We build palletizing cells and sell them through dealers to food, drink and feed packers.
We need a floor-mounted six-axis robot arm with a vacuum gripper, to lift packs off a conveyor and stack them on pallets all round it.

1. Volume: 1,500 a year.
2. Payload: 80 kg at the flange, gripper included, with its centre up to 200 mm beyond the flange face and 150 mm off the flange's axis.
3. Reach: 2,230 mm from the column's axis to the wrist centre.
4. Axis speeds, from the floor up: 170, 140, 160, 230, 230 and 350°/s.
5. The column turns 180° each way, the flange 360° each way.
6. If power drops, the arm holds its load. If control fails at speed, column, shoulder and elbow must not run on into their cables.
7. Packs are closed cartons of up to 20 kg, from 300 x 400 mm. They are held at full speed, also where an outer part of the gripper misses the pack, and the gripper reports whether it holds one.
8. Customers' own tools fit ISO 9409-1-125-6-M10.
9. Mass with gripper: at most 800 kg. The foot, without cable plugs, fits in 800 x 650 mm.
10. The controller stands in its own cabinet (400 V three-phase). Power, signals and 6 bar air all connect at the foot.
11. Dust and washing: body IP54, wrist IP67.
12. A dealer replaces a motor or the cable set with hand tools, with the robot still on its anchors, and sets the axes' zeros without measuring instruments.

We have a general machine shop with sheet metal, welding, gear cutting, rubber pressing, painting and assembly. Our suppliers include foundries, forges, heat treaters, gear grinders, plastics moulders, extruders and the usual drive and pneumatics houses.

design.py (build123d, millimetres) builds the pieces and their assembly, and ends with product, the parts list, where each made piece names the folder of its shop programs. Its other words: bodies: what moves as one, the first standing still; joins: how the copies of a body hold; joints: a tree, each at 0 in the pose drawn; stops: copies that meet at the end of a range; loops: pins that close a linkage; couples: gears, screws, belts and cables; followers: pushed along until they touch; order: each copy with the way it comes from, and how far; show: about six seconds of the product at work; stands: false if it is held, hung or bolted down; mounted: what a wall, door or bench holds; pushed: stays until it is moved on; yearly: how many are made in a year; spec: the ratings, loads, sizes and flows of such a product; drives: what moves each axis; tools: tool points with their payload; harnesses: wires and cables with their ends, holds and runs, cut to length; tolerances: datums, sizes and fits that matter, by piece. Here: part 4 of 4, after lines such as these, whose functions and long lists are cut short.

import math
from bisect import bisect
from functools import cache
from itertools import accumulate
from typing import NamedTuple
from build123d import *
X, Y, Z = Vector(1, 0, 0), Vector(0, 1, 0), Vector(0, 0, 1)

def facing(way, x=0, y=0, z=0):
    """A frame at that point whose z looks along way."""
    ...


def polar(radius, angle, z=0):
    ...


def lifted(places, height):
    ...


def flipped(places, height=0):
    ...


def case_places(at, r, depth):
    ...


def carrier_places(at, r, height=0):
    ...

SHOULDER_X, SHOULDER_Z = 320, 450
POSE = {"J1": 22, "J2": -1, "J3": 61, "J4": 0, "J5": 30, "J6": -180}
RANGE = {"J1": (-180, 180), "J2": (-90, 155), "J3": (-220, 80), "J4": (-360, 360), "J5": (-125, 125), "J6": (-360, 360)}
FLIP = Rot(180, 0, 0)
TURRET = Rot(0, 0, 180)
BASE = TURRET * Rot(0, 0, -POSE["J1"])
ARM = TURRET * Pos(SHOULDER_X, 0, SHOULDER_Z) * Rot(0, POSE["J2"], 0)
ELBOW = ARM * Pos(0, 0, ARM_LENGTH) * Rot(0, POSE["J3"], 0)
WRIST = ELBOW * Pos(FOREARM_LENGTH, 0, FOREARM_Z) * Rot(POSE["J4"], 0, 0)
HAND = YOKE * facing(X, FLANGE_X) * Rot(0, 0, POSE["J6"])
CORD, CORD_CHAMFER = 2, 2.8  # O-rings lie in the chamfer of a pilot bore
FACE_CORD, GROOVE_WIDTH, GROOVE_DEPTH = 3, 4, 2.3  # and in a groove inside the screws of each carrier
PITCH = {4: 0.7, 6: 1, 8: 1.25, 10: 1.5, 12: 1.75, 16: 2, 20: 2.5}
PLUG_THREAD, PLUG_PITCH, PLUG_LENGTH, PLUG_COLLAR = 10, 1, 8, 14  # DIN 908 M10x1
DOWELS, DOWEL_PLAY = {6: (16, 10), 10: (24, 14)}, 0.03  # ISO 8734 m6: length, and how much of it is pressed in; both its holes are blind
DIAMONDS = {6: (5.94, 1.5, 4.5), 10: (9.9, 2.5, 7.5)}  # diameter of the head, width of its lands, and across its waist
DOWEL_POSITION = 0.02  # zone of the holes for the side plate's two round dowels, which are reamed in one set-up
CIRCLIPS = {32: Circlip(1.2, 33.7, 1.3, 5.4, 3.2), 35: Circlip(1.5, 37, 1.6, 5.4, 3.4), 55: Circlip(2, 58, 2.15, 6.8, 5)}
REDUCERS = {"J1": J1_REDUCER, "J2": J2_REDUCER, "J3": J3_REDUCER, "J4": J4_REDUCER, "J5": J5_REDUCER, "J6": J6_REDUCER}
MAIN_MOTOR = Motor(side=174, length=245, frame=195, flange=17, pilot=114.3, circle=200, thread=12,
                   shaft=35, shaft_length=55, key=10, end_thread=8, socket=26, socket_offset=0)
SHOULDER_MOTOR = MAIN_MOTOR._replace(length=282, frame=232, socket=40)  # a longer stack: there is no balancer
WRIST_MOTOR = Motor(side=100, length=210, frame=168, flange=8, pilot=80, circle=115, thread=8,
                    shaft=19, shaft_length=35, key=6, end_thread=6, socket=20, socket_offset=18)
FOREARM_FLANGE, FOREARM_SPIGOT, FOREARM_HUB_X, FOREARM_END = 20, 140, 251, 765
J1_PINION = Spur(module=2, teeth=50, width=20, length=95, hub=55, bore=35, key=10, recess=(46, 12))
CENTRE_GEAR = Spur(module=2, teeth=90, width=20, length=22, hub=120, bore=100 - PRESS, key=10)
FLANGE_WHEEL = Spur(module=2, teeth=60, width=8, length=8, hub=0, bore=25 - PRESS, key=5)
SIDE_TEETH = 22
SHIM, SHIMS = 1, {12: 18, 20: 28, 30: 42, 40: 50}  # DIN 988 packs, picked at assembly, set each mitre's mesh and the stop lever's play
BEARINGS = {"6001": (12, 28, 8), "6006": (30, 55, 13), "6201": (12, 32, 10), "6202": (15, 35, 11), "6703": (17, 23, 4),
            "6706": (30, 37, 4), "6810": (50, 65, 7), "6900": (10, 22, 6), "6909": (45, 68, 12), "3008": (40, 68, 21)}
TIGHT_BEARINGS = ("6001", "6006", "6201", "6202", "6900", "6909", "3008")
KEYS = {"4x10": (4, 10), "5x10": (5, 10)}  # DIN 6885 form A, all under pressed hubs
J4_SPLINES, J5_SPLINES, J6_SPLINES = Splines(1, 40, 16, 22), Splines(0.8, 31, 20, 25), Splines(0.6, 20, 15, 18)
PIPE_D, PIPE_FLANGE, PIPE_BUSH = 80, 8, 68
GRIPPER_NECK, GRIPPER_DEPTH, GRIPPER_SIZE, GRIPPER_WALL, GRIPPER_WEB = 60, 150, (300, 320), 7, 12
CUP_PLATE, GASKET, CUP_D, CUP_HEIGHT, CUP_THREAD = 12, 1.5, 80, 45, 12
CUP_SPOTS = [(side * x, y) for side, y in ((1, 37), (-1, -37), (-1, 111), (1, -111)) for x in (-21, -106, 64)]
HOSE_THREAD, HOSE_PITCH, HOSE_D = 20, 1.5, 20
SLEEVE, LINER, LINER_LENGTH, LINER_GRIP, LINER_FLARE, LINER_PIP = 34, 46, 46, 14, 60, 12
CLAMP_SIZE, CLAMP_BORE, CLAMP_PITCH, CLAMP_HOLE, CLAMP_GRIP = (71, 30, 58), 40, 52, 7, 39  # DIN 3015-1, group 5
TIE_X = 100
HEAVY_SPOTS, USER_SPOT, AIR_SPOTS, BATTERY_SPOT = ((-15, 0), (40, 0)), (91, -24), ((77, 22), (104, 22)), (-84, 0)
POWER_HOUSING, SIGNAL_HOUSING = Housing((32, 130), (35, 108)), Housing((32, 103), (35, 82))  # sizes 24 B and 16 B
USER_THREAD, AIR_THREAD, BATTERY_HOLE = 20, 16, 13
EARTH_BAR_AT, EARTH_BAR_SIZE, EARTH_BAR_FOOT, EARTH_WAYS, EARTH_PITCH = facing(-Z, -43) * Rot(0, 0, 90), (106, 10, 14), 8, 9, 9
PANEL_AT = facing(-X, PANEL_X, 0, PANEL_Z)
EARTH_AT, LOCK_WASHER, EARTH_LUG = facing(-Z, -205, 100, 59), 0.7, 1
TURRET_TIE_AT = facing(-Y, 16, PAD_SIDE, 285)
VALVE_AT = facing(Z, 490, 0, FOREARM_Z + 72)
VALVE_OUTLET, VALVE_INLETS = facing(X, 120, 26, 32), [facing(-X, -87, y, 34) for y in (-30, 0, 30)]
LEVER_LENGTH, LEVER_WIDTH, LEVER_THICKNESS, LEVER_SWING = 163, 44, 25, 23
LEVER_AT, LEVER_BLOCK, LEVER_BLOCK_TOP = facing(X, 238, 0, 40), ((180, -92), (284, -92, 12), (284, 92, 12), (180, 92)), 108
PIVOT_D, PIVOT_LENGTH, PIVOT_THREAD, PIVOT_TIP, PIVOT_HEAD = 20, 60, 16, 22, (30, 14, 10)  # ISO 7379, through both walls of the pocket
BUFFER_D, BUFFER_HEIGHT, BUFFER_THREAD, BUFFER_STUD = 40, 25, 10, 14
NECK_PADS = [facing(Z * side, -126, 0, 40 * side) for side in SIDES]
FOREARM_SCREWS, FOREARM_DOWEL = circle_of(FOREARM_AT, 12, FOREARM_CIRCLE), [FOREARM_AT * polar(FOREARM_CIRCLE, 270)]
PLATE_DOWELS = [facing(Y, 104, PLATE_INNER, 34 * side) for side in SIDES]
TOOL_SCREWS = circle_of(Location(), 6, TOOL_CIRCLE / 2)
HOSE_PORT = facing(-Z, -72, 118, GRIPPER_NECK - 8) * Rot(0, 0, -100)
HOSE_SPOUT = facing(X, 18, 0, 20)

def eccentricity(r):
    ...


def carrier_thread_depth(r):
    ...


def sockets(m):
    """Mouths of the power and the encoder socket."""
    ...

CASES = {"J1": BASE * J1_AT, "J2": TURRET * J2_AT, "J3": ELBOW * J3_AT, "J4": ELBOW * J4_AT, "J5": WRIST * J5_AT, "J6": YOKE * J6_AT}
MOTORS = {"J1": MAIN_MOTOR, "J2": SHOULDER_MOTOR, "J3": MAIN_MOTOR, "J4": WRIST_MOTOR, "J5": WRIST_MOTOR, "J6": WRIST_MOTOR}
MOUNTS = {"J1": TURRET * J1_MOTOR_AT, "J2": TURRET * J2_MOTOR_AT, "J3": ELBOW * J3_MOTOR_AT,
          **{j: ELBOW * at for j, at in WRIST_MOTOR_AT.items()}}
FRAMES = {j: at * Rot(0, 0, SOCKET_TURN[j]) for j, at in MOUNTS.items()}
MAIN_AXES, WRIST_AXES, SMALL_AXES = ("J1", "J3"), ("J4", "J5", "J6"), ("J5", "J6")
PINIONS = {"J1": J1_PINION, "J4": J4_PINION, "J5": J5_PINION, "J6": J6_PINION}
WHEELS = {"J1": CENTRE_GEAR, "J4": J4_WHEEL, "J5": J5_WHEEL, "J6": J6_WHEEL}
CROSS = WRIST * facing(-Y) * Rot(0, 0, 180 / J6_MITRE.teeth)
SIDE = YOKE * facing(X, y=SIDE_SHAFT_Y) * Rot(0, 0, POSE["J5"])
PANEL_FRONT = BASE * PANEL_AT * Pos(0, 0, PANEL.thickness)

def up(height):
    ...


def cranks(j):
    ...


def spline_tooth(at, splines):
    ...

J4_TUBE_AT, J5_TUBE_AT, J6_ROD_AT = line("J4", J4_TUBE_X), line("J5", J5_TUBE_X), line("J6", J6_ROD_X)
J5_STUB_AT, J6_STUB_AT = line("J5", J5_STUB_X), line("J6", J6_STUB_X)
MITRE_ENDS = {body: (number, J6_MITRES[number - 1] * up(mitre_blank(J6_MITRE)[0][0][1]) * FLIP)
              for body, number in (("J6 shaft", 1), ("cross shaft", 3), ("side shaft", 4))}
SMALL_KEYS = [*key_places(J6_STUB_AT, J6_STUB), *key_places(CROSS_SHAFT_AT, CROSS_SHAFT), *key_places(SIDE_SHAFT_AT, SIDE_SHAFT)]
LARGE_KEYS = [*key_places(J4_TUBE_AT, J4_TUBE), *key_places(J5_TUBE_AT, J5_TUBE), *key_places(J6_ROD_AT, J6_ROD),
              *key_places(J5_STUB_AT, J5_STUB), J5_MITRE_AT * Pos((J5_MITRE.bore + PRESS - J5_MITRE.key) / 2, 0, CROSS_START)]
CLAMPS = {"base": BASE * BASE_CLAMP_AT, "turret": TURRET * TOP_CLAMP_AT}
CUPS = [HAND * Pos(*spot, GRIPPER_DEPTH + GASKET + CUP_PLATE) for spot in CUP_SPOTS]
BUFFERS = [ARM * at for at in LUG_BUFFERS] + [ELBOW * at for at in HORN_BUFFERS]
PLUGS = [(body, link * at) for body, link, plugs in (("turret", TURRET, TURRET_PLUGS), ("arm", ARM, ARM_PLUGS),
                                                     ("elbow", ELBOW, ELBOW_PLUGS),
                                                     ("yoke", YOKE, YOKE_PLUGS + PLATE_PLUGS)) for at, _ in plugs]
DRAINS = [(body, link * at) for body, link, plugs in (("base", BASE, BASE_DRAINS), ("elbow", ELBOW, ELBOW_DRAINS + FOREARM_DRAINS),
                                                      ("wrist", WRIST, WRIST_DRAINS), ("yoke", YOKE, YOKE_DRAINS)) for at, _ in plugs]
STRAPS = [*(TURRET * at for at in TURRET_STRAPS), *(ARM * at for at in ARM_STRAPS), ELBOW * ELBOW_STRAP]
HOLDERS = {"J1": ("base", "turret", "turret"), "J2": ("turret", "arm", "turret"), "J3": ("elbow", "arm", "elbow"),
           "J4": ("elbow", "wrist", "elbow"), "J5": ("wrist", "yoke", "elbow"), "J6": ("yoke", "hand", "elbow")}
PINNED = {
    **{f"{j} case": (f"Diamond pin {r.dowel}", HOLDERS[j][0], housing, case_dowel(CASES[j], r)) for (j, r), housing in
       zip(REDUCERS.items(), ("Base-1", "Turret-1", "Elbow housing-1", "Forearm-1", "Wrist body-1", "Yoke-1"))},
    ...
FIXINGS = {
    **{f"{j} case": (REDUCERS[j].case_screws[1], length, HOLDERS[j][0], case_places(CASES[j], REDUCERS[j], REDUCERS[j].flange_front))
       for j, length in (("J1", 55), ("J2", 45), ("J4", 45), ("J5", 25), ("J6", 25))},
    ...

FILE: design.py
# ---------------------------------------------------------------- wiring
# The controller, with its drivers, brake outputs, contactors and stop circuit, stands in a cabinet of its own; its cables end at the base's panel.
# Power socket:  400 V three-phase from six drivers, with earth: 15 A (52 A peak) to J1 and J3 in 4 mm2, 20 A (67 A peak) to J2 in 6 mm2,
#                4 A (12 A peak) to J4-J6 in 1 mm2; 90 V DC 0.4 A to each spring brake, in two cores of 1 mm2 in the same cable.
#                Its modules A to C (40 A) take the phases of J1 to J3, D and E (16 A) those of the wrist, F (10 A) the six brakes.
#                Earth comes in on the frame's leading PE contact and goes to the earth bar, which bonds the panel and takes
#                the six motors' earth cores, the signal socket's housing and the base.
#                The stop button drops the drivers' contactor and the brake supply.
# Signal socket: 5 V DC 0.2 A and one serial pair to each encoder; 6 V from the battery box joins each cable at the socket's back.
# User socket:   24 V DC 1.5 A to the valve unit, with its vacuum-off and blow-off outputs and its pressure switch. Two air lines, 6 bar.
# All cables are of torsion grade. Through J1 they lie loose and greased, side by side between two clamps, so that each winds round the axis.


def motor_piece(j, part):
    size = "Wrist" if j in WRIST_AXES else "Main" if j in MAIN_AXES or part == "O-ring" else "Shoulder"
    return f"{size} motor {part}"


def motors_before(j, part):
    return sum(other < j and motor_piece(other, part) == motor_piece(j, part) for other in MOTORS)


def way(at, direction=Z):
    return (at * Pos(direction)).position - at.position


def spots(link, *points):
    return [(link * Pos(point)).position for point in points]


def end(on, by, at, **more):
    return {"on": on, "by": by, "at": at.position, "out": way(at), **more}


def hold(at, **how):
    return {**how, "at": at.position, "along": way(at)}


def sleeved(*via):
    return {"via": via, "cover": "grey braid"}


POWER_CORES = (("U", "black"), ("V", "brown"), ("W", "grey"), ("PE", "green-yellow"), ("BRAKE+", "white"), ("BRAKE-", "blue"))
BRAKE_SECTION = 1
POWER_CABLES = {1: ("6x1", 7.5), 4: (f"4x4+2x{BRAKE_SECTION}", 11.7), 6: (f"4x6+2x{BRAKE_SECTION}", 13.5)}  # by the phases' mm2: cores, diameter
# The contacts of those cores: M17 and M23 inserts are 5 + PE, the M40 insert is 2 + 3 + PE; each has its shell on PE
MOTOR_PINS = {"M17 6": ("1", "2", "6", "PE", "4", "5"), "M23 6": ("1", "2", "6", "PE", "4", "5"), "M40 6": ("U", "V", "W", "PE", "+", "-")}
PHASE_PINS = [f"{module}{k + 1}" for module, poles in zip("ABCDE", (3, 3, 3, 6, 6)) for k in range(poles)]
ENCODER_CORES = (("+5V", "red"), ("0V", "blue"), ("DATA+", "green"), ("DATA-", "yellow"), ("+6V", "pink"), ("BAT-", "grey"))
# M12, A-coded, from pin 1 to pin 5
USER_CORES = (("+24V", "brown", 1.5), ("BLOW", "white", 0.2), ("24V-", "blue", 1.5), ("VACUUM", "black", 0.2), ("HELD", "grey", 0.1))
PLUG_EXITS = {"J1": way(TURRET, Y), "J2": -Z, "J4": way(ELBOW, X), "J5": way(ELBOW, X)}  # angled plugs
ENDS = {
    **{name: end("Connector panel-1", f"heavy-duty {poles}", PANEL_FRONT * Pos(*spot, -14) * FLIP, drawn=f"{name.title()} socket-1", amps=amps,
                 mm2=section, keyed="coding pins", fitted_in_place=True)
       for name, spot, poles, amps, section in zip(("power", "signal"), HEAVY_SPOTS, (34, 41), (40, 10), (10, 2.5))},
    "jackets": {"by": "strip", "at": (BASE * Pos(-225, -12, 44)).position, "along": way(BASE, Vector(-1, -0.2, 0.2))},
    "bar": end("Earth bar-1", "ferrule", BASE * PANEL_AT * EARTH_BAR_AT * up(EARTH_BAR_SIZE[2]), row=Z, pitch=EARTH_PITCH),
    "signal earth": end("Signal socket-1", "ferrule", PANEL_FRONT * Pos(HEAVY_SPOTS[1][0], SIGNAL_HOUSING.cutout[1] / 2 - 5, -14) * FLIP),
    "battery": end("Battery box-1", "M12 12", PANEL_FRONT * Pos(*BATTERY_SPOT, -14) * FLIP),
    "earth": end("Earth lock washer-1", "ring M6", BASE * EARTH_AT * facing(Y, z=LOCK_WASHER), row=-Z),
    "user": end("Connector panel-1", "M23 12", PANEL_FRONT * Pos(*USER_SPOT, -14) * FLIP, drawn="User socket-1"),
    **{f"air {k}": end(f"Air fitting-{k}", "fitting", PANEL_FRONT * Pos(*spot, -14) * FLIP) for k, spot in enumerate(AIR_SPOTS, 1)},
    **{name: end("Valve unit-1", by, ELBOW * VALVE_AT * at)
       for name, by, at in zip(("inlet 1", "valves", "inlet 2"), ("fitting", "M12 5", "fitting"), VALVE_INLETS)},
}
TORSION = "screened PTFE robot cable, torsion grade for 360 degrees a metre"
CABLES = [{"kind": f"12x0.5 {TORSION}", "d": 11, "from": "user", "to": "valves",
           "cores": [[net, str(k), str(k), *rest] for k, (net, *rest) in enumerate(USER_CORES, 1)]},
          *({"kind": "black PU hose", "d": 12, "from": f"air {k}", "to": f"inlet {k}"} for k in (1, 2))]
WIRES = [["PE", "power.PE", "bar.7", "6 mm2 green-yellow"], ["PE", "bar.8", "earth.1", "6 mm2 green-yellow"],
         ["PE", "bar.9", "signal earth.1", "2.5 mm2 green-yellow"]]
for number, axis in enumerate(MOTORS):
    plug, section, amps = ("M17 6", 1, 4) if axis in WRIST_AXES else ("M23 6", 4, 15) if axis in MAIN_AXES else ("M40 6", 6, 20)
    extra = {"keyed": "by label and tail length", **({"exit": PLUG_EXITS[axis]} if axis in PLUG_EXITS else {})}
    for name, part, by, mouth in zip(("motor", "encoder"), ("frame", "cap"), (plug, "M12 8"), sockets(MOTORS[axis])):
        ENDS[f"{axis} {name}"] = end(f"{motor_piece(axis, part)}-{motors_before(axis, part) + 1}", by, FRAMES[axis] * mouth, **extra)
    (lay, across), sizes = POWER_CABLES[section], [section] * 4 + [BRAKE_SECTION] * 2
    cores = [[net if net == "PE" else f"{axis} {net}", str(6 * number + k), pin, f"{colour} {size} mm2", amps if k < 4 else 0.4]
             for k, ((net, colour), pin, size) in enumerate(zip(POWER_CORES, MOTOR_PINS[plug], sizes), 1)]
    contacts = [*(f"power.{pin}" for pin in PHASE_PINS[3 * number:3 * number + 3]), f"bar.{number + 1}",
                *(f"power.F{2 * number + k}" for k in (1, 2))]
    WIRES += [[net, f"jackets.{core}", contact, f"{wire} PTFE 600 V", load] for (net, core, _, wire, load), contact in zip(cores, contacts)]
    CABLES += [{"kind": f"{lay} {TORSION}", "d": across, "from": "jackets", "to": f"{axis} motor", "cores": cores},
               {"kind": f"6x0.25 {TORSION}", "from": "signal", "to": f"{axis} encoder",
                "cores": [[f"{axis} {net}", str(6 * number + k), str(k), colour, 0.2] for k, (net, colour) in enumerate(ENCODER_CORES, 1)]}]
    WIRES += [[f"{axis} {net}", f"battery.{2 * number + k}", f"signal.{6 * number + 4 + k}", f"AWG24 {colour}", 0.1]
              for k, (net, colour) in enumerate(ENCODER_CORES[4:], 1)]
J2_PLUG_SWIVEL = 70  # outward from straight down, which gives its thick cable room for a wide bend
ENDS["J2 motor"]["exit"] = way(TURRET * Rot(-J2_PLUG_SWIVEL, 0, 0), -Z)

HOLDS = {
    **{name: hold(at * facing(Y, z=CLAMP_SIZE[2] / 2), by=f"Trunk clamp-{k}")
       for k, (name, at) in enumerate(zip(("base", "top"), CLAMPS.values()), 1)},
    "turret": hold(TURRET * TURRET_TIE_AT * facing(X, TIE_X, 0, 16), tie="Tie bracket-1"),
    **{name: hold(at * facing(Y, z=LINER / 2), by=f"Strap liner-{k}")
       for k, (name, at) in enumerate(zip(("strap 1", "strap 2", "strap 3", "strap 4", "elbow"), STRAPS), 1)},
    "bracket": hold(ELBOW * facing(X, 215, 78, 375), tie="Elbow bracket-1"),
}
RUNS = [
    {"via": ["jackets", 87, "base"], "cover": "tape"}, ["power", 125, "jackets"], ["bar", 130, "jackets"], ["bar", 230, "earth"],
    {"via": ["signal", 220, "base"], "cover": "tape"}, ["user", 245, "base"], ["air 1", 235, "base"], ["air 2", 245, "base"],
    ["bar", 160, *spots(BASE, (-295, -15, 116)), "signal earth"], {"via": ["battery", 210, *spots(BASE, (-260, -25, 100)), "signal"], "cover": "braid"},
    ["base", 770, *spots(BASE, (-40, 0, 48), (8, 0, 130)), *spots(TURRET, (8, 0, 290), (72, 2, 470), (42, 2, 556)), "top"],
    ["top", 205, "J1 motor"], ["top", 175, "J1 encoder"],
    sleeved("top", 690, *spots(TURRET, (-130, -40, 550), (-150, -130, 460), (-120, -222, 360), (-30, -256, 295)), "turret"),
    ["turret", 280, "J2 motor"], ["turret", 245, "J2 encoder"],
    sleeved("top", 480, *spots(TURRET, (-130, -10, 535), (-160, -65, 390)), "strap 1"),
    sleeved("strap 1", 395, *spots(TURRET, (-135, 150, 280), (-20, 192, 276)), "strap 2"),
    sleeved("strap 2", 605, *spots(TURRET, (215, 225, 290), (335, 262, 335), (405, 258, 420), (390, 250, 530)), "strap 3"),
    sleeved("strap 3", 506, "strap 4"),
    sleeved("strap 4", 1080, *spots(ARM, (62, 236, 795), (130, 212, 865), (240, 165, 890)),
            *spots(ELBOW, (215, 125, 310), (315, 75, 380), (350, 0, 395), (310, -58, 365)), "elbow"),
    {"via": ["elbow", 360, *spots(ELBOW, (135, -115, 350), (88, -30, 400), (135, 58, 392)), "bracket"], "cover": "braid"},
    ["bracket", 235, "inlet 1"], ["bracket", 185, "valves"], ["bracket", 220, "inlet 2"],
    ["elbow", 350, "J3 motor"], ["elbow", 430, "J3 encoder"], ["elbow", 215, "J4 motor"], ["elbow", 270, "J4 encoder"],
    ["elbow", 270, "J5 motor"], ["elbow", 315, "J5 encoder"],
    ["elbow", 375, *spots(ELBOW, (90, -85, 368), (15, 15, 385)), "J6 motor"],
    ["elbow", 405, *spots(ELBOW, (60, -90, 360), (-35, 5, 362)), "J6 encoder"],
]
HARNESSES = [
    {"name": "Arm", "ends": ENDS, "holds": HOLDS, "runs": RUNS, "cables": CABLES, "wires": WIRES},
    {"name": "Vacuum hose", "ends": {"ejector": end("Valve unit-1", "fitting", ELBOW * VALVE_AT * VALVE_OUTLET),
                                     "gripper": end("Hose fitting-1", "fitting", HAND * HOSE_PORT * HOSE_SPOUT)},
     "runs": [["ejector", 1195, *spots(TURRET, (1007, 40, 842), (1085, 70, 679), (1033, 140, 575), (880, 170, 530), (750, 130, 490),
                                       (780, 70, 390)), "gripper"]],
     "cables": [{"kind": "black vacuum hose", "d": HOSE_D, "from": "ejector", "to": "gripper"}]},
]

# ---------------------------------------------------------------- pieces

YELLOW, DARK, BRIGHT, BLACKENED = "#e3d229 paint", "#33353b paint", "bright steel", "blackened steel"
# Wound for 4000 rpm on 400 V: about 1.5 N m per A, or 360 V of back EMF at full speed
# The shoulder's brake holds 10260 N m at the joint, 2.3 times the stretched arm with its payload
MOTOR_RATINGS = {MAIN_MOTOR: (4.5, 15, 22, 76, 35), SHOULDER_MOTOR: (5.5, 20, 30, 100, 60), WRIST_MOTOR: (2, 4, 5.5, 16, 8)}
MOTOR_NAME = ("AC servo motor {} kW 400 V, {} A and {} N m continuous at standstill, {} N m peak, 4000 rpm, with thermal protector, "
              "shaft seal, 90 V spring brake of {} N m and absolute encoder")
# Parts of the bought units, with the copies in one unit and their finish; then the grams of each
REDUCER_PARTS = {"reducer case": (1, "black paint"), "reducer carrier": (1, BLACKENED), "cycloidal disc": (2, BRIGHT),
                 "output seal": (1, "black rubber"),
                 "main bearing outer": (2, BRIGHT), "main bearing inner": (2, BRIGHT), "crank": (3, BRIGHT), "input gear": (1, BRIGHT),
                 "input bearing outer": (2, BRIGHT), "input bearing inner": (2, BRIGHT)}
REDUCER_GRAMS = {"J1": (15800, 31000, 4300, 110, 1450, 700, 2700, 2900, 185, 100), "J2": (9200, 18000, 3200, 65, 800, 450, 1500, 1050),
                 "J3": (5700, 11200, 1900, 40, 490, 280, 1050, 440), "J4": (2000, 3000, 450, 9, 130, 70, 270, 210, 23, 11),
                 "J5": (1450, 2550, 450, 8, 90, 55, 180, 165, 35, 13), "J6": (900, 1450, 250, 4, 60, 30, 72, 100, 7, 3)}
MOTOR_PARTS = {"frame": (1, "black paint"), "stator": (1, "copper"), "rotor": (1, BRIGHT), "brake": (1, BLACKENED),
               "encoder board": (1, "green plastic"), "shaft seal": (1, "black rubber"),
               "cap": (1, "#c0222f plastic"), "bearing outer": (2, BRIGHT), "bearing inner": (2, BRIGHT), "cap screw": (4, "zinc steel")}
MOTOR_GRAMS = {MAIN_MOTOR: (5500, 7400, 5150, 3700, 15, 4, 330, 300, 115, 2),
               SHOULDER_MOTOR: (6300, 10100, 6700, 5000, 15, 4, 330, 300, 115, 2),
               WRIST_MOTOR: (1450, 1950, 1450, 900, 5, 3, 95, 50, 22, 0.5)}


def made(material, finish, *names):
    return {name: {"folder": name.lower().replace(" ", "_"), "material": material, "finish": finish} for name in names}


def bought(name, material, finish, grams, *threads):
    return {"bought": name, "material": material, "finish": finish, "grams": grams, **({"threads": threads} if threads else {})}


def thread(male, d, pitch, at, depth):
    return {"male": male, "d": d, "pitch": pitch, "from": at.position, "to": (at * up(-depth)).position}


def copies(piece, count, before=0):
    return [f"{piece}-{before + k + 1}" for k in range(count)]


def reducer(j, *parts):
    """The copies of these parts, or of all parts, of one axis's reducer. J2 and J3 carry their input gear on the motor's shaft."""
    parts = [part for part in parts or REDUCER_PARTS if not (j in ("J2", "J3") and part.startswith("input bearing"))]
    return [copy for part in parts for copy in copies(f"{j} {part}", REDUCER_PARTS.get(part, (1,))[0])]


def motor(j, *parts):
    return [copy for part in parts or MOTOR_PARTS for count in [MOTOR_PARTS.get(part, (1,))[0]]
            for copy in copies(motor_piece(j, part), count, count * motors_before(j, part))]


def fixing(name):
    size, names = FIXINGS[name][:2], list(FIXINGS)
    before = sum(len(FIXINGS[other][3]) for other in names[:names.index(name)] if FIXINGS[other][:2] == size)
    return copies("Screw M{}x{}".format(*size), len(FIXINGS[name][3]), before)


def pins(name):
    pin, names = PINNED[name][0], list(PINNED)
    before = sum(len(PINNED[other][3]) for other in names[:names.index(name)] if PINNED[other][0] == pin)
    return copies(pin, len(PINNED[name][3]), before)


def bearing(size, number=1):
    return [f"Bearing {size} outer-{number}", f"Bearing {size} inner-{number}"]


def unit_pieces():
    pieces = {}
    for j, r in REDUCERS.items():
        name = f"two-stage cycloidal reducer, {r.flange} mm flange, {r.ratio:.4g} to 1"
        threads = {"reducer carrier": [thread(False, r.carrier_thread, PITCH[r.carrier_thread], at, carrier_thread_depth(r))
                                       for at in carrier_places(Location(), r)],
                   "reducer case": [thread(False, 10, PITCH[10], at, r.flange_back - r.flange_front)
                                    for at in flipped(case_places(Location(), r, r.flange_back)) if j == "J3"]}
        for (part, (_, finish)), grams in zip(REDUCER_PARTS.items(), REDUCER_GRAMS[j]):
            pieces[f"{j} {part}"] = bought(name, "rubber NBR" if part == "output seal" else "bearing steel 100Cr6", finish, grams,
                                           *threads.get(part, ()))
        m = MOTORS[j]
        for (part, (_, finish)), grams in zip(MOTOR_PARTS.items(), MOTOR_GRAMS[m]):
            material = {"frame": "aluminium A380", "stator": "copper", "encoder board": "FR4", "shaft seal": "rubber NBR",
                        "cap": "PBT-GF30 V0"}.get(part, "alloy steel 42CrMo4")
            tapping = [thread(False, m.end_thread, PITCH[m.end_thread], up(m.shaft_length), 22)] * (part == "rotor")
            pieces[motor_piece(j, part)] = bought(MOTOR_NAME.format(*MOTOR_RATINGS[m]), material, finish, grams, *tapping)
        pieces[f"{j} O-ring"], pieces[motor_piece(j, "O-ring")] = o_ring(r.pilot), o_ring(m.pilot)
        pieces[f"{j} face O-ring"] = o_ring(r.face_ring, FACE_CORD)
    return pieces


def o_ring(pilot, cord=CORD):
    return {"bought": f"ORING {pilot}x{cord}", "material": "rubber NBR"}


PIECES = {
    **made("cast iron", DARK, "Base"),
    **made("ductile iron", YELLOW, "Turret", "Lower arm", "Elbow housing", "Wrist body", "Yoke", "Side plate"),
    **made("aluminium A356", YELLOW, "Forearm"),  # heat treated to T6
    **made("aluminium A356", "#70747c paint", "Gripper body"),  # heat treated to T6
    **made("case-hardening steel 16MnCr5", BRIGHT, "Centre gear", "J1 pinion", "J4 pinion", "J5 pinion", "J6 pinion", "J4 wheel",
           "J5 wheel", "J6 wheel", "Flange wheel", "J5 mitre", "J5 mitre pinion", "J6 mitre", "Side shaft"),
    **made("alloy steel 42CrMo4", BRIGHT, "J4 tube", "J5 tube", "J6 rod", "J5 wrist shaft", "J6 wrist shaft", "Cross shaft"),
    **made("steel C45", BLACKENED, "Tool flange", "Cable pipe"),
    **made("steel C45", BRIGHT, "Cartridge", "Bearing spacer", "Neck sleeve"),
    **made("mild steel S235", BRIGHT, "Bearing retainer"),
    **made("aluminium 5052-H32", "aluminium", "Cup plate"),
    **made("mild steel S235", YELLOW, "Top bracket", "Cable tray", "Arm cover", "Elbow bracket", "Elbow plate", "Tie bracket",
           "Cable strap"),
    **made("mild steel S235", DARK, "Connector panel", "Clamp bracket"),
    **made("structural steel S355", DARK, "Stop lever"),
    **made("rubber NBR", "black rubber", "Gripper gasket", "Strap liner"),
    **unit_pieces(),
    **{f"Screw M{d}x{length}": {"bought": f"ISO4762 M{d}x{length}", "finish": BLACKENED} for d, length, *_ in FIXINGS.values()},
    **{f"Bearing {name} {ring_name}": bought(f"sealed ball bearing {name}-2RS{' C4' * (name in TIGHT_BEARINGS)}, {bore} x {outside} x {width}",
                                             "bearing steel 100Cr6", BRIGHT,
                                             round(share * 0.0042 * (outside ** 2 - bore ** 2) * width))
       for name, (bore, outside, width) in BEARINGS.items() for ring_name, share in (("outer", 0.7), ("inner", 0.3))},
    **{f"Key {name}": bought(f"round-ended feather key {w} x {w} x {length}", "steel C45", BRIGHT, round(0.0073 * w * w * length, 1))
       for name, (w, length) in KEYS.items()},
    **{f"Shim {bore}": bought(f"shim ring {bore} x {d} x {SHIM}, DIN 988", "spring steel", BRIGHT, round(0.0061 * (d ** 2 - bore ** 2) * SHIM, 1))
       for bore, d in SHIMS.items()},
    **{f"Circlip {bore}": bought(f"bore circlip DIN 472 {bore} x {c.thickness}, groove {c.groove} x {c.slot}", "spring steel", BLACKENED,
                                 round(0.02 * bore * c.back * c.thickness, 1)) | {"flexible": True} for bore, c in CIRCLIPS.items()},
    **{f"Diamond pin {d}": bought(f"hardened diamond locating pin, shank {d} m6 x {pressed}, head {DIAMONDS[d][0]} x {length - pressed}",
                                  "bearing steel 100Cr6", BRIGHT, round(0.0053 * d * d * length, 1))
       for d, (length, pressed) in DOWELS.items()},
    "Dowel 10": bought("hardened dowel pin 10 x 24, ISO 8734", "bearing steel 100Cr6", BRIGHT, 14.6),
    "Mitre washer": bought("hardened shaft end washer 4.5 x 16 x 2, 300 HV", "steel C45", BLACKENED, 2.9),
    "Hard washer": bought("hardened washer 10.5 x 20 x 2, 300 HV", "steel C45", BLACKENED, 3.6),
    "Large end washer": bought("hardened shaft end washer 9 x 44 x 5, 300 HV", "steel C45", BLACKENED, 57),
    "Small end washer": bought("hardened shaft end washer 6.6 x 28 x 3, 300 HV", "steel C45", BLACKENED, 14),
    "Pipe seal": bought("rotary shaft seal 80 x 100 x 10, type A, nbr", "rubber", "black rubber", 62),
    "Tube seal": bought("rotary shaft seal 48 x 72 x 8, type A, nbr", "rubber", "black rubber", 37),
    "Cheek seal": bought("rotary shaft seal 55 x 72 x 7, type A, nbr", "rubber", "black rubber", 26),
    "Drain plug": bought("taper plug DIN906 M10x1, steel, hexagon socket 5", "mild steel S235", YELLOW, 4,
                         thread(True, PLUG_THREAD, PLUG_PITCH, up(0), PLUG_LENGTH)),
    "Sealing washer": bought("self-centring bonded washer M10, 16 x 1.5, steel with an nbr lip", "mild steel S235", "zinc steel", 1.3),
    "Sealing cap": bought("rubber-covered end cap 52 x 7", "rubber NBR", "black rubber", 18),
    "Earth screw": {"bought": "ISO4762 M6x12", "finish": "zinc steel"},
    "Earth lock washer": bought("serrated lock washer 6.4 x 11 x 0.7", "spring steel", "zinc steel", 0.3),
    "Set screw": {"bought": "ISO4026 M8x10"},
    "Dowel": {"bought": "ISO2338 10x16"},
    "Core plug": bought("core plug DIN443 60", "steel DC01", YELLOW, 42),
    "Grease plug": bought("screw plug DIN908 M10x1, steel, hexagon socket 5, with a captive nbr sealing ring in its collar", "mild steel S235",
                          BLACKENED, 7.3, thread(True, PLUG_THREAD, PLUG_PITCH, up(0), PLUG_LENGTH)),
    "Buffer": bought("urethane stop buffer 40 x 25, 95 Shore A, on a steel plate with an M10 stud", "TPU", "black rubber", 62,
                     thread(True, BUFFER_THREAD, PITCH[BUFFER_THREAD], up(0), BUFFER_STUD)),
    "Neck pad": bought("urethane bumper pad 40 x 30 x 3", "TPU", "black rubber", 4),
    "Pivot screw": bought("shoulder screw 20 x 60, M16, ISO 7379, 12.9", "alloy steel 42CrMo4", BLACKENED, 250,
                          thread(True, PIVOT_THREAD, PITCH[PIVOT_THREAD], up(0), PIVOT_TIP)),
    "Trunk clamp": bought("two-piece cable clamp DIN 3015-1, group 5, 40 bore, elastomer", "TPU", "black rubber", 90),
    "Clamp nut": {"bought": "ISO4032 M6", "finish": "zinc steel"},
    "Pipe bush": bought("ribbed cable bush for a 72 mm bore", "TPU", "black rubber", 11),
    "Forearm O-ring": o_ring(FOREARM_SPIGOT),
    "Pipe O-ring": o_ring(PIPE_D + 4),
    "Power socket": bought("heavy-duty modular bulkhead socket, size 24 B, frame with leading PE contact and six crimp modules: three 3-pole "
                           "690 V 40 A 10 mm2, two 6-pole 500 V 16 A 4 mm2, one 12-pole 250 V 10 A 2.5 mm2", "aluminium A380", "aluminium", 380),
    "Signal socket": bought("heavy-duty bulkhead socket, size 16 B, 40 crimp contacts and PE, 250 V 10 A", "aluminium A380", "aluminium", 270),
    "Earth bar": bought("earth bar with nine screw terminals for 1 to 10 mm2", "brass C360", "nickel", 100),
    "Battery box": bought("battery box with four alkaline C cells, 6 V, screw lid, 1 A fuse, six outputs on an M12 socket", "ABS V0",
                          "black plastic", 390),
    "User socket": bought("M23 panel socket, 12 pins", "brass C360", "nickel", 60, thread(True, USER_THREAD, 1.5, up(0), 14)),
    "Socket nut": bought("lock nut M20 x 1.5", "brass C360", "nickel", 10, thread(False, USER_THREAD, 1.5, up(5), 5)),
    "Air fitting": bought("bulkhead push-in fitting for 12 mm hose", "brass C360", "nickel", 40, thread(True, AIR_THREAD, 1.5, up(0), 14)),
    "Fitting nut": bought("lock nut M16 x 1.5", "brass C360", "nickel", 8, thread(False, AIR_THREAD, 1.5, up(5), 5)),
    "Hose fitting": bought("swivel elbow hose fitting M20 x 1.5 with sealing ring", "brass C360", "nickel", 130,
                           thread(True, HOSE_THREAD, HOSE_PITCH, up(0), 12)),
    "Valve unit": bought("valve terminal 24 V with vacuum ejector, 150 l/min, on a valve that is open without current, and pressure switch set to -0.4 bar", "aluminium 6061-T6",
                         "#9a9ca0 paint", 1900),
    "Sensing cup": bought("bellows suction cup 80 mm, nbr, M12 male with sealing ring and open 6 mm bore, 250 N at -0.6 bar",
                          "rubber NBR", "black rubber", 75, thread(True, CUP_THREAD, PITCH[CUP_THREAD], up(0), CUP_PLATE)),
    "Suction cup": bought("bellows suction cup 80 mm, nbr, M12 male with sealing ring and self-closing flow valve, 250 N at -0.6 bar",
                          "rubber NBR", "black rubber", 80, thread(True, CUP_THREAD, PITCH[CUP_THREAD], up(0), CUP_PLATE)),
}

# ---------------------------------------------------------------- bodies, joins and joints

# Each ball bearing outside the bought units: the body and seat of its outer ring, then of its inner ring. A ring without a seat floats
FITTED = {("6909", 1): ("elbow", "Forearm-1", "J4 input", "J4 tube-1"),
          ("6006", 1): ("J4 input", "J4 wheel-1", "J5 tube", "J5 tube-1"), ("6706", 1): ("J4 input", None, "J5 tube", "J5 tube-1"),
          ("6202", 1): ("J5 tube", "J5 wheel-1", "J6 rod", "J6 rod-1"), ("6703", 1): ("J5 tube", None, "J6 rod", "J6 rod-1"),
          ("3008", 1): ("wrist", "Wrist body-1", "J5 shaft", "J5 mitre pinion-1"),
          ("6001", 1): ("J5 shaft", "J5 mitre pinion-1", "J6 shaft", "J6 wrist shaft-1"),
          ("6201", 1): ("wrist", "Wrist body-1", "cross shaft", "Cross shaft-1"), ("6900", 1): ("J5 input", "J5 input gear-1", "cross shaft", None),
          ("6001", 2): ("yoke", "Cartridge-1", "side shaft", "Side shaft-1"), ("6001", 3): ("yoke", "Cartridge-1", "side shaft", "Side shaft-1"),
          ("6810", 1): ("yoke", "Yoke-1", "wrist", None)}
GRIPPER_WASHERS = copies("Hard washer", len(TOOL_SCREWS), len(FOREARM_SCREWS))
CUP_COPIES = ["Sensing cup-1", *copies("Suction cup", len(CUPS) - 1)]


def bodies():
    found = {
        "base": ["Base-1"], "stop lever": ["Stop lever-1"],
        "turret": ["Turret-1", "Pipe seal-1", "Top bracket-1", "Cable tray-1", "Tie bracket-1", *copies("Cable strap", 2), "Trunk clamp-2",
                   *copies("Strap liner", 2), *copies("Clamp nut", 2)],
        "arm": ["Lower arm-1", "Arm cover-1", *copies("Cable strap", 2, 2), *copies("Strap liner", 2, 2), *copies("Core plug", 2),
                *copies("Buffer", 2)],
        "elbow": ["Elbow housing-1", "Forearm-1", "Forearm O-ring-1", "Tube seal-1", "Elbow bracket-1", "Elbow plate-1", "Valve unit-1",
                  "Bearing retainer-1", *copies("Hard washer", len(FOREARM_SCREWS)), *copies("Buffer", 2, 2),
                  "Cable strap-5", "Strap liner-5", *copies("Clamp nut", 2, 4)],
        "wrist": ["Wrist body-1", "Neck sleeve-1", "Circlip 32-1", *copies("Neck pad", 2)],
        "yoke": ["Yoke-1", "Side plate-1", "Cartridge-1", "Set screw-1", "Sealing cap-1", "Cheek seal-1"],
        "hand": ["Tool flange-1", "Dowel-1", "Gripper body-1", "Gripper gasket-1", "Cup plate-1", "Hose fitting-1",
                 *GRIPPER_WASHERS, *copies("Sealing washer", len(TOOL_SCREWS)), *CUP_COPIES],
        "J1 rotor": ["J1 pinion-1", "Large end washer-1"], "J2 rotor": [], "J3 rotor": [],
        **{f"{j} rotor": [f"{j} pinion-1", f"Small end washer-{k}"] for k, j in enumerate(WRIST_AXES, 1)},
        "J1 input": ["Centre gear-1"], "J4 input": ["J4 tube-1", "J4 wheel-1", "Key 5x10-1", "Circlip 55-1"],
        "J5 input": ["J5 mitre-1", "Key 5x10-5", "Shim 30-1"], "J6 input": ["Flange wheel-1"],
        "J5 tube": ["J5 tube-1", "J5 wheel-1", "Key 5x10-2", "Circlip 35-1"], "J6 rod": ["J6 rod-1", "J6 wheel-1", "Key 5x10-3"],
        "J5 shaft": ["J5 wrist shaft-1", "J5 mitre pinion-1", "Key 5x10-4", "Shim 40-1"],
        "J6 shaft": ["J6 wrist shaft-1", "J6 mitre-1", "Key 4x10-1", "Shim 12-1", "Mitre washer-1"],
        "cross shaft": ["Cross shaft-1", "J6 mitre-2", *copies("Key 4x10", 2, 1), *copies("Shim 12", 2, 1), "Mitre washer-2"],
        "cross mitre": ["J6 mitre-3"],
        "side shaft": ["Side shaft-1", "Bearing spacer-1", "J6 mitre-4", "Key 4x10-4", "Shim 12-4", "Mitre washer-3"],
    }
    for j, (case, carrier, holder) in HOLDERS.items():
        found[case] += reducer(j, "reducer case", "output seal", "main bearing outer", "O-ring")
        found[carrier] += reducer(j, "reducer carrier", "main bearing inner", "input bearing outer", "face O-ring")
        found[input_body(j)] += reducer(j, "input gear", "input bearing inner")
        found[holder] += motor(j, "frame", "stator", "brake", "encoder board", "cap", "cap screw", "bearing outer", "shaft seal", "O-ring")
        found[f"{j} rotor"] += motor(j, "rotor", "bearing inner")
        found |= {f"{j} {name} {k}": [copy] for name, part in (("crank", "crank"), ("disc", "cycloidal disc"))
                  for k, copy in enumerate(reducer(j, part), 1)}
    for name, (_, _, body, _) in FIXINGS.items():
        found[body] += fixing(name)
    for name, (_, body, _, _) in PINNED.items():
        found[body] += pins(name)
    for which, seats in FITTED.items():
        for body, copy in zip(seats[::2], bearing(*which)):
            found[body].append(copy)
    for piece, plugs in (("Grease plug", PLUGS), ("Drain plug", DRAINS)):
        for k, (body, _) in enumerate(plugs, 1):
            found[body].append(f"{piece}-{k}")
    return found


def input_body(j):
    return f"{j} rotor" if j in ("J2", "J3") else f"{j} input"


# Pressed gears are keyed as well; the gripper's dowel is m6 in H7, drawn at its nominal size
PRESSED = [
    *(pair for which, seats in FITTED.items() for pair in zip(bearing(*which), seats[1::2]) if pair[1]),
    *((pin, seat) for name, (_, _, seat, _) in PINNED.items() for pin in pins(name)),
    ("Centre gear-1", "J1 input gear-1"), ("J5 mitre-1", "J5 input gear-1"), ("Flange wheel-1", "J6 input gear-1"),
    ("J4 wheel-1", "J4 tube-1"), ("J5 wheel-1", "J5 tube-1"), ("J6 wheel-1", "J6 rod-1"), ("J5 mitre pinion-1", "J5 wrist shaft-1"),
    ("J6 mitre-1", "J6 wrist shaft-1"), ("J6 mitre-2", "Cross shaft-1"), ("J6 mitre-4", "Side shaft-1"),
    ("Cheek seal-1", "Yoke-1"), *((bush, "Cable pipe-1") for bush in copies("Pipe bush", 2)), ("Tube seal-1", "Forearm-1"),
    ("Pipe seal-1", "Turret-1"), ("Sealing cap-1", "Yoke-1"), ("Core plug-1", "Lower arm-1"), ("Core plug-2", "Lower arm-1"),
    ("Dowel-1", "Tool flange-1"),
]


def hinge(name, on, at, moves=None, **more):
    return {"name": name, "type": "hinge", "on": on, "moves": moves or name, "at": at.position, "axis": way(at), **more}


def geared(follows, drive, ratio, follower, driver, **more):
    return {"follows": follows, "drive": drive, "ratio": ratio, "between": [follower, driver], **more}


LINKS = ("base", "turret", "arm", "elbow", "wrist", "yoke", "hand")
AXES = (up(SHOULDER_Z), ARM * facing(Y), ELBOW * facing(Y), WRIST * facing(X), WRIST * facing(Y), HAND)
# The arm swings down with the forearm raised; the forearm swings right over with the arm forward and the wrist folded
CLEAR_POSE = {("J2", "J3"): -60, ("J3", "J2"): 62, ("J3", "J5"): -120}
JOINTS = [hinge(j, on, at, moves, range=[limit - POSE[j] for limit in RANGE[j]],
                after={other: CLEAR_POSE.get((j, other), 0) for other in POSE if other != j})
          for j, on, moves, at in zip(REDUCERS, LINKS, LINKS[1:], AXES)]
JOINTS += [hinge("J5 tube", "elbow", J5_TUBE_AT), hinge("J5 shaft", "wrist", WRIST * facing(X)), hinge("J6 rod", "elbow", J6_ROD_AT),
           hinge("J6 shaft", "wrist", WRIST * facing(X)), hinge("cross shaft", "wrist", CROSS), hinge("cross mitre", "yoke", CROSS),
           hinge("side shaft", "yoke", SIDE), hinge("stop lever", "base", BASE * LEVER_AT, range=[-2 * LEVER_SWING, 0])]
COUPLES = []
for axis, gearing in REDUCERS.items():
    case_body, carrier_body, motor_body = HOLDERS[axis]
    sense = -1 if axis == "J3" else 1  # at the elbow it is the case that turns
    (sun,), crank_copies = reducer(axis, "input gear"), reducer(axis, "crank")
    JOINTS.append(hinge(f"{axis} rotor", motor_body, MOUNTS[axis]))
    if input_body(axis) != f"{axis} rotor":
        JOINTS.append(hinge(input_body(axis), carrier_body if axis == "J1" else case_body, CASES[axis]))
    input_ratio = sense * gearing.ratio - (axis == "J1")  # the J1 motor travels with the carrier
    COUPLES.append(geared(input_body(axis), axis, input_ratio, sun, crank_copies[0], unit=True))
    for number, (place, crank) in enumerate(zip(cranks(axis), crank_copies), 1):
        JOINTS.append(hinge(f"{axis} crank {number}", carrier_body, place))
        COUPLES.append(geared(f"{axis} crank {number}", input_body(axis), -sense * gearing.pins / input_ratio, crank, sun, unit=True))
    for number, disc in enumerate(reducer(axis, "cycloidal disc"), 1):
        JOINTS.append(hinge(f"{axis} disc {number}", f"{axis} crank 1", cranks(axis)[0] * polar(eccentricity(gearing), 180 * (number - 1))))
        COUPLES.append(geared(f"{axis} disc {number}", f"{axis} crank 1", -1, disc, crank_copies[0], unit=True))
COUPLES += [
    geared("J5 shaft", "J5 input", 1, "J5 mitre pinion-1", "J5 mitre-1"),
    geared("side shaft", "J6 input", -FLANGE_WHEEL.teeth / SIDE_TEETH, "Side shaft-1", "Flange wheel-1"),
    geared("cross mitre", "side shaft", 1, "J6 mitre-3", "J6 mitre-4"),
    geared("J6 shaft", "cross shaft", 1, "J6 mitre-1", "J6 mitre-2"),
    geared("J1 rotor", "J1 input", CENTRE_GEAR.teeth / J1_PINION.teeth, "J1 pinion-1", "Centre gear-1"),
    *(geared(f"{j} rotor", shaft, -WHEELS[j].teeth / PINIONS[j].teeth, f"{j} pinion-1", f"{j} wheel-1")
      for j, shaft in zip(WRIST_AXES, ("J4 input", "J5 tube", "J6 rod"))),
]
LOOPS = [{"between": pair, "at": pin.position, "axis": way(pin)}
         for *pair, pin in (("J5 shaft", "J5 tube", spline_tooth(J5_STUB_AT, J5_SPLINES)), ("cross mitre", "cross shaft", SMALL_KEYS[2]),
                            ("J6 shaft", "J6 rod", spline_tooth(J6_STUB_AT, J6_SPLINES)))]
# Rated and peak N m at the joint, and degrees a second: the motor's torque times the ratio at 85 %, or what the reducer bears if less
RATINGS = {"J1": (2100, 5000, 170), "J2": (4350, 8000, 140), "J3": (2000, 4000, 160), "J4": (400, 900, 230), "J5": (400, 900, 230),
           "J6": (260, 600, 350)}

# ---------------------------------------------------------------- order of assembly


def put(names, at=None, travel=0, direction=Z):
    """A step: the copies come along that direction of the frame."""
    step = {"put": [names] if isinstance(names, str) else names}
    return step | ({"from": way(at, direction), "travel": travel} if at else {})


def group(name, steps, *way_in):
    return [{"group": name, "steps": steps}, put(f"@{name}", *way_in)]


def screw_in(name, more=10):
    _, length, _, places = FIXINGS[name]
    return put(fixing(name), places[0], length + more)


def screw_round(name, more, names=None):
    """The screws of a flange behind a bulge, or their washers, come in from the side, one by one."""
    _, length, _, places = FIXINGS[name]
    return [{"put": [copy], "path": [way(at) * (length + more), way(at, X) * 120]} for copy, at in zip(names or fixing(name), places)]


def pin_in(name):
    return put(pins(name), PINNED[name][3][0], 20)


def fit_reducer(j, *bench):
    """Its pin and its gear are pressed on the bench, where an anvil backs the carrier or the input gear and spares the bearings."""
    at, travel = CASES[j], 2 * REDUCERS[j].length + 30
    unit = group(f"{j} reducer", [put(reducer(j)), pin_in(f"{j} carrier"), *bench], at, travel)
    return [pin_in(f"{j} case"), put(reducer(j, "O-ring"), at, 150), *unit, screw_in(f"{j} case")]


def face_ring(j):
    """The ring is stuck into the link's groove with grease."""
    return put(reducer(j, "face O-ring"), CASES[j], 60, -Z)


def fit_motor(j, washer=None):
    at = MOUNTS[j]
    if not washer:  # the input gear is screwed to the motor on the bench, and goes in and out with it; here it comes with its reducer
        return [put(motor(j, "O-ring"), at, 30, -Z), put(motor(j), at, 80, -Z), screw_in(f"{j} motor", 200), screw_in(f"{j} pinion", 120)]
    bench = [put(motor(j)), put(f"{j} pinion-1", at, 70), put(washer, at, 20), screw_in(f"{j} pinion")]
    return [put(motor(j, "O-ring"), at, 250, -Z), *group(f"{j} motor", bench, at, 320, -Z), screw_in(f"{j} motor", 220)]


def keyed(key, key_at, gear, direction):
    """The key comes along the shaft and drops into its seat; the gear is pressed on over it."""
    return [{"put": [key], "path": [way(key_at, X) * 3, way(key_at, direction) * 30]}, put(gear, key_at, 80, direction)]


def fit_wheel(number, gear):
    return keyed(f"Key 5x10-{number}", LARGE_KEYS[number - 1], gear, -Z)


def fit_mitre(number, direction):
    key_at = SMALL_KEYS[number - 1]
    steps = [put(f"Shim 12-{number}", key_at, 80, direction), *keyed(f"Key 4x10-{number}", key_at, f"J6 mitre-{number}", direction)]
    for washer, (body, (mitre, at)) in enumerate(MITRE_ENDS.items(), 1):
        if mitre == number:
            steps += [put(f"Mitre washer-{washer}", at, 20), screw_in(f"{body} mitre")]
    return steps


AHEAD = WRIST * facing(X)
FOREARM_STEPS = [
    put("Forearm-1"), put(bearing("6909"), AHEAD, 30, -Z), put("Bearing retainer-1", AHEAD, 20, -Z), screw_in("retainer"),
    put("J4 tube-1", AHEAD, 560), put("Tube seal-1", AHEAD, 80), *fit_wheel(1, "J4 wheel-1"),
    put(bearing("6006"), AHEAD, 30, -Z), put("Circlip 55-1", AHEAD, 20, -Z),
    *group("J5 tube", [put("J5 tube-1"), put(bearing("6706"), AHEAD, 20)], AHEAD, 600), *fit_wheel(2, "J5 wheel-1"),
    put(bearing("6202"), AHEAD, 30, -Z), put("Circlip 35-1", AHEAD, 20, -Z),
    *group("J6 rod", [put("J6 rod-1"), put(bearing("6703"), AHEAD, 20)], AHEAD, 620), *fit_wheel(3, "J6 wheel-1"), *fit_reducer("J4"),
]
PINION_STEPS = [
    put("J5 mitre pinion-1"), put("Shim 40-1", AHEAD, 40, -Z), put(bearing("3008"), AHEAD, 40, -Z),
    *group("J5 wrist shaft", [put("J5 wrist shaft-1"), put("Key 5x10-4", LARGE_KEYS[3], 20, X)], AHEAD, 50, -Z),
    *group("J6 wrist shaft", [put("J6 wrist shaft-1"), put(bearing("6001", 1), AHEAD, 40), *fit_mitre(1, Z)], AHEAD, 360),
]
# A tube through the cartridge backs the first bearing's inner ring while the side shaft is pressed in
CARTRIDGE_STEPS = [put("Cartridge-1"), put(bearing("6001", 2), SIDE, 40), put("Side shaft-1", SIDE, 100),
                   put("Bearing spacer-1", SIDE, 100, -Z), put(bearing("6001", 3), SIDE, 40, -Z), *fit_mitre(4, -Z)]
YOKE_STEPS = [
    put("Yoke-1"), *group("cartridge", CARTRIDGE_STEPS, SIDE, 190, -Z), put("Set screw-1", CROSS, 20),
    put(bearing("6810"), CROSS, 160, -Z), put("Cheek seal-1", CROSS, 160, -Z), pin_in("side plate"),
    *fit_reducer("J6", put("Flange wheel-1", HAND, 30, -Z)),
    *group("tool flange", [put("Tool flange-1"), put("Dowel-1", HAND, 30), face_ring("J6")], HAND, 20), screw_in("J6 carrier", 20),
]
# The outer mitres' mesh is tried through the cartridge's bore before its cap goes in
WRIST_STEPS = [
    put("Wrist body-1"), put(bearing("6201"), CROSS, 140, -Z), put("Circlip 32-1", CROSS, 140, -Z),
    *group("cross shaft", [put("Cross shaft-1"), *fit_mitre(2, -Z)], CROSS, 160, -Z), *fit_mitre(3, Z),
    *group("wrist pinions", PINION_STEPS, AHEAD, 220, -Z), put("Neck sleeve-1", AHEAD, 310, -Z),
    *fit_reducer("J5", put(bearing("6900"), CROSS, 20), put("Shim 30-1", CROSS, 30), *fit_wheel(5, "J5 mitre-1")),
    *group("yoke", YOKE_STEPS, CROSS, 210), *group("side plate", [put("Side plate-1"), face_ring("J5")], CROSS, 20, -Z),
    screw_in("J5 carrier", 20), screw_in("side plate", 20), put("Sealing cap-1", SIDE, 20, -Z),
    *(put(f"Neck pad-{k}", WRIST * at, 60) for k, at in enumerate(NECK_PADS, 1)), face_ring("J4"),
]
PANEL_STEPS = [
    put("Connector panel-1"),
    put(["Power socket-1", "Signal socket-1", "Battery box-1", "User socket-1", *copies("Air fitting", 2)], PANEL_FRONT, 40),
    put(["Socket nut-1", *copies("Fitting nut", 2)], PANEL_FRONT, 30, -Z), screw_in("sockets", 80),
    put("Earth bar-1", PANEL_FRONT, 30, -Z), screw_in("earth bar"),
]
CLAMP_STEPS = [put("Clamp bracket-1"), put("Trunk clamp-1", BASE, 80, -Z), screw_in("base clamp", 30), put(copies("Clamp nut", 2, 2), BASE, 20)]
ELBOW_BRACKET_STEPS = [put("Elbow bracket-1"), put("Strap liner-5", STRAPS[4], 20), put("Cable strap-5", STRAPS[4], 60), screw_in("elbow strap", 50),
                       put(copies("Clamp nut", 2, 4), STRAPS[4], 20, -Z)]

# The harness is laid before its straps, the arm cover, the earth screw and the panel are closed; here it follows them
ORDER = [
    put("Base-1"), {"group": "base clamp", "steps": CLAMP_STEPS},
    {"put": ["@base clamp"], "path": [way(BASE, -X) * 120, Z * 14, way(BASE, -X) * 140]},
    screw_in("clamp bracket", 130), put("Earth lock washer-1", BASE, 70, -Z), put("Earth screw-1", BASE, 70, -Z),
    put("Stop lever-1", BASE, 110), put(copies("Shim 20", 2), BASE, 110), put("Pivot screw-1", BASE, 100, X), put("Pipe O-ring-1", BASE, 90),
    *group("cable pipe", [put("Cable pipe-1"), put("Pipe bush-1", BASE, 20, -Z), put("Pipe bush-2", BASE, 20)], BASE, 90),
    screw_in("pipe", 190), *fit_reducer("J1", put("Centre gear-1", BASE, 70)),
    *group("turret", [put("Turret-1"), put("Pipe seal-1", BASE, 90, -Z), face_ring("J1")], BASE, 140), screw_in("J1 carrier", 260),
    *fit_motor("J1", "Large end washer-1"), *fit_reducer("J2"), *fit_motor("J2"),
    *group("lower arm", [put("Lower arm-1"), put(copies("Core plug", 2), ARM, 40, -Y), face_ring("J2"), face_ring("J3")], ARM, 160, Y),
    screw_in("J2 carrier", 40),
    *group("elbow", [put("Elbow housing-1"), *fit_reducer("J3"), *fit_motor("J3")], ARM, 60, -Y), screw_in("J3 carrier", 50),
    *(put(f"Buffer-{k}", at, 30) for k, at in enumerate(BUFFERS, 1)),
    pin_in("forearm"), put("Forearm O-ring-1", AHEAD, 20), *group("forearm", FOREARM_STEPS, AHEAD, 120),
    *screw_round("forearm", 0, copies("Hard washer", len(FOREARM_SCREWS))), *screw_round("forearm", 24),
    *group("wrist", WRIST_STEPS, AHEAD, 170), *screw_round("J4 carrier", 8),
    *(step for k, j in enumerate(WRIST_AXES, 1) for step in fit_motor(j, f"Small end washer-{k}")),
    *(put(f"Grease plug-{k}", at, 25) for k, (_, at) in enumerate(PLUGS, 1)),
    *(put(f"Drain plug-{k}", at, 25) for k, (_, at) in enumerate(DRAINS, 1)),
    *group("top bracket", [put("Top bracket-1"), put("Trunk clamp-2", TURRET, 80, -Z), screw_in("turret clamp", 30),
                           put(copies("Clamp nut", 2), TURRET, 20)], TURRET, 150, Y),
    screw_in("top bracket"), put("Cable tray-1", TURRET, 40), put(copies("Strap liner", 2), TURRET, 60),
    put(copies("Cable strap", 2), TURRET, 60), screw_in("turret straps", 50),
    put(["Tie bracket-1", "Elbow plate-1"], TURRET, 30, -Y), screw_in("turret tie"), screw_in("elbow plate"),
    put(copies("Strap liner", 2, 2), ARM, 70, Y), put(["Arm cover-1", *copies("Cable strap", 2, 2)], ARM, 70, Y), screw_in("arm cover", 60),
    *group("elbow bracket", ELBOW_BRACKET_STEPS, ELBOW, 70), screw_in("elbow bracket"), put("Valve unit-1", ELBOW, 70), screw_in("valve", 90),
    *group("panel", PANEL_STEPS, PANEL_FRONT, 40), screw_in("panel"),
    put("Gripper body-1", HAND, 30), put(GRIPPER_WASHERS, HAND, 150),
    put(copies("Sealing washer", len(TOOL_SCREWS)), HAND, 150),
    screw_in("gripper", 150), put("Gripper gasket-1", HAND, 20), put("Cup plate-1", HAND, 20),
    screw_in("cup plate"), put(CUP_COPIES, HAND, 20), put("Hose fitting-1", HAND, 30, -Z),
]


def close_holes(mouths):
    return {"features": [{"at": at.position, "position": DOWEL_POSITION} for at in lifted(mouths, -3)]}


def reaching(swing, shoulder, elbow, twist=0, roll=0):
    return {"J1": swing, "J2": shoulder, "J3": elbow, "J4": roll, "J5": -shoulder - elbow, "J6": twist}


product = {
    "name": "Six-axis palletizing robot arm, 80 kg",
    "yearly": 1500,
    "pieces": PIECES,
    "bodies": bodies(),
    "joins": [*([*pair, "press"] for pair in PRESSED), *([pad, "Wrist body-1", "glue"] for pad in copies("Neck pad", 2))],
    "joints": JOINTS,
    "stops": [{"joint": "stop lever", "at": at, "between": ["Stop lever-1", "Base-1"]} for at in (-2 * LEVER_SWING, 0)],
    "followers": [{"joint": "stop lever", "between": ["Stop lever-1", "Turret-1"], "pushed": True}],
    "couples": COUPLES,
    "loops": LOOPS,
    # The J6 motor turns with J5 as well as with J4
    "drives": [{"joint": j, "by": motor(j, "stator", "rotor"), "rated": rated, "peak": peak, "speed": speed, "brake": True,
                **({"with": "J4"} if j in SMALL_AXES else {})} for j, (rated, peak, speed) in RATINGS.items()],
    "tools": [{"on": "Tool flange-1", "at": HAND.position, "payload_kg": 80}],
    "harnesses": HARNESSES,
    "order": ORDER,
    "tolerances": {"Yoke": close_holes(PLATE_DOWELS), "Side plate": close_holes(flipped(PLATE_DOWELS))},
    "show": [
        {"move": reaching(25, 28, -20), "seconds": 1},
        {"move": reaching(25, 5, -35), "seconds": 0.8},
        {"move": reaching(-65, 0, -45, 45, 25), "seconds": 0.9},
        {"move": reaching(-160, 20, -50, 90), "seconds": 0.9},
        {"move": reaching(-160, 45, -45, 90), "seconds": 0.8},
        {"move": reaching(-160, 15, -45, 90), "seconds": 0.7},
        {"move": reaching(0, 0, 0), "seconds": 1.5},
    ],
    "stands": False,  # eight M20 anchors hold it to the floor
    "mounted": ["Base-1"],
    "spec": {"grams": 697000,
             "mates": [["Tool flange-1", "PCD 125"]],
             "flows": [{"of": "air", "bar": 0.6, "in": (HAND * Pos(*CUP_SPOTS[0], GRIPPER_DEPTH + CUP_PLATE)).position,
                        "out": (HAND * HOSE_PORT).position, "bore": 5}]},
}
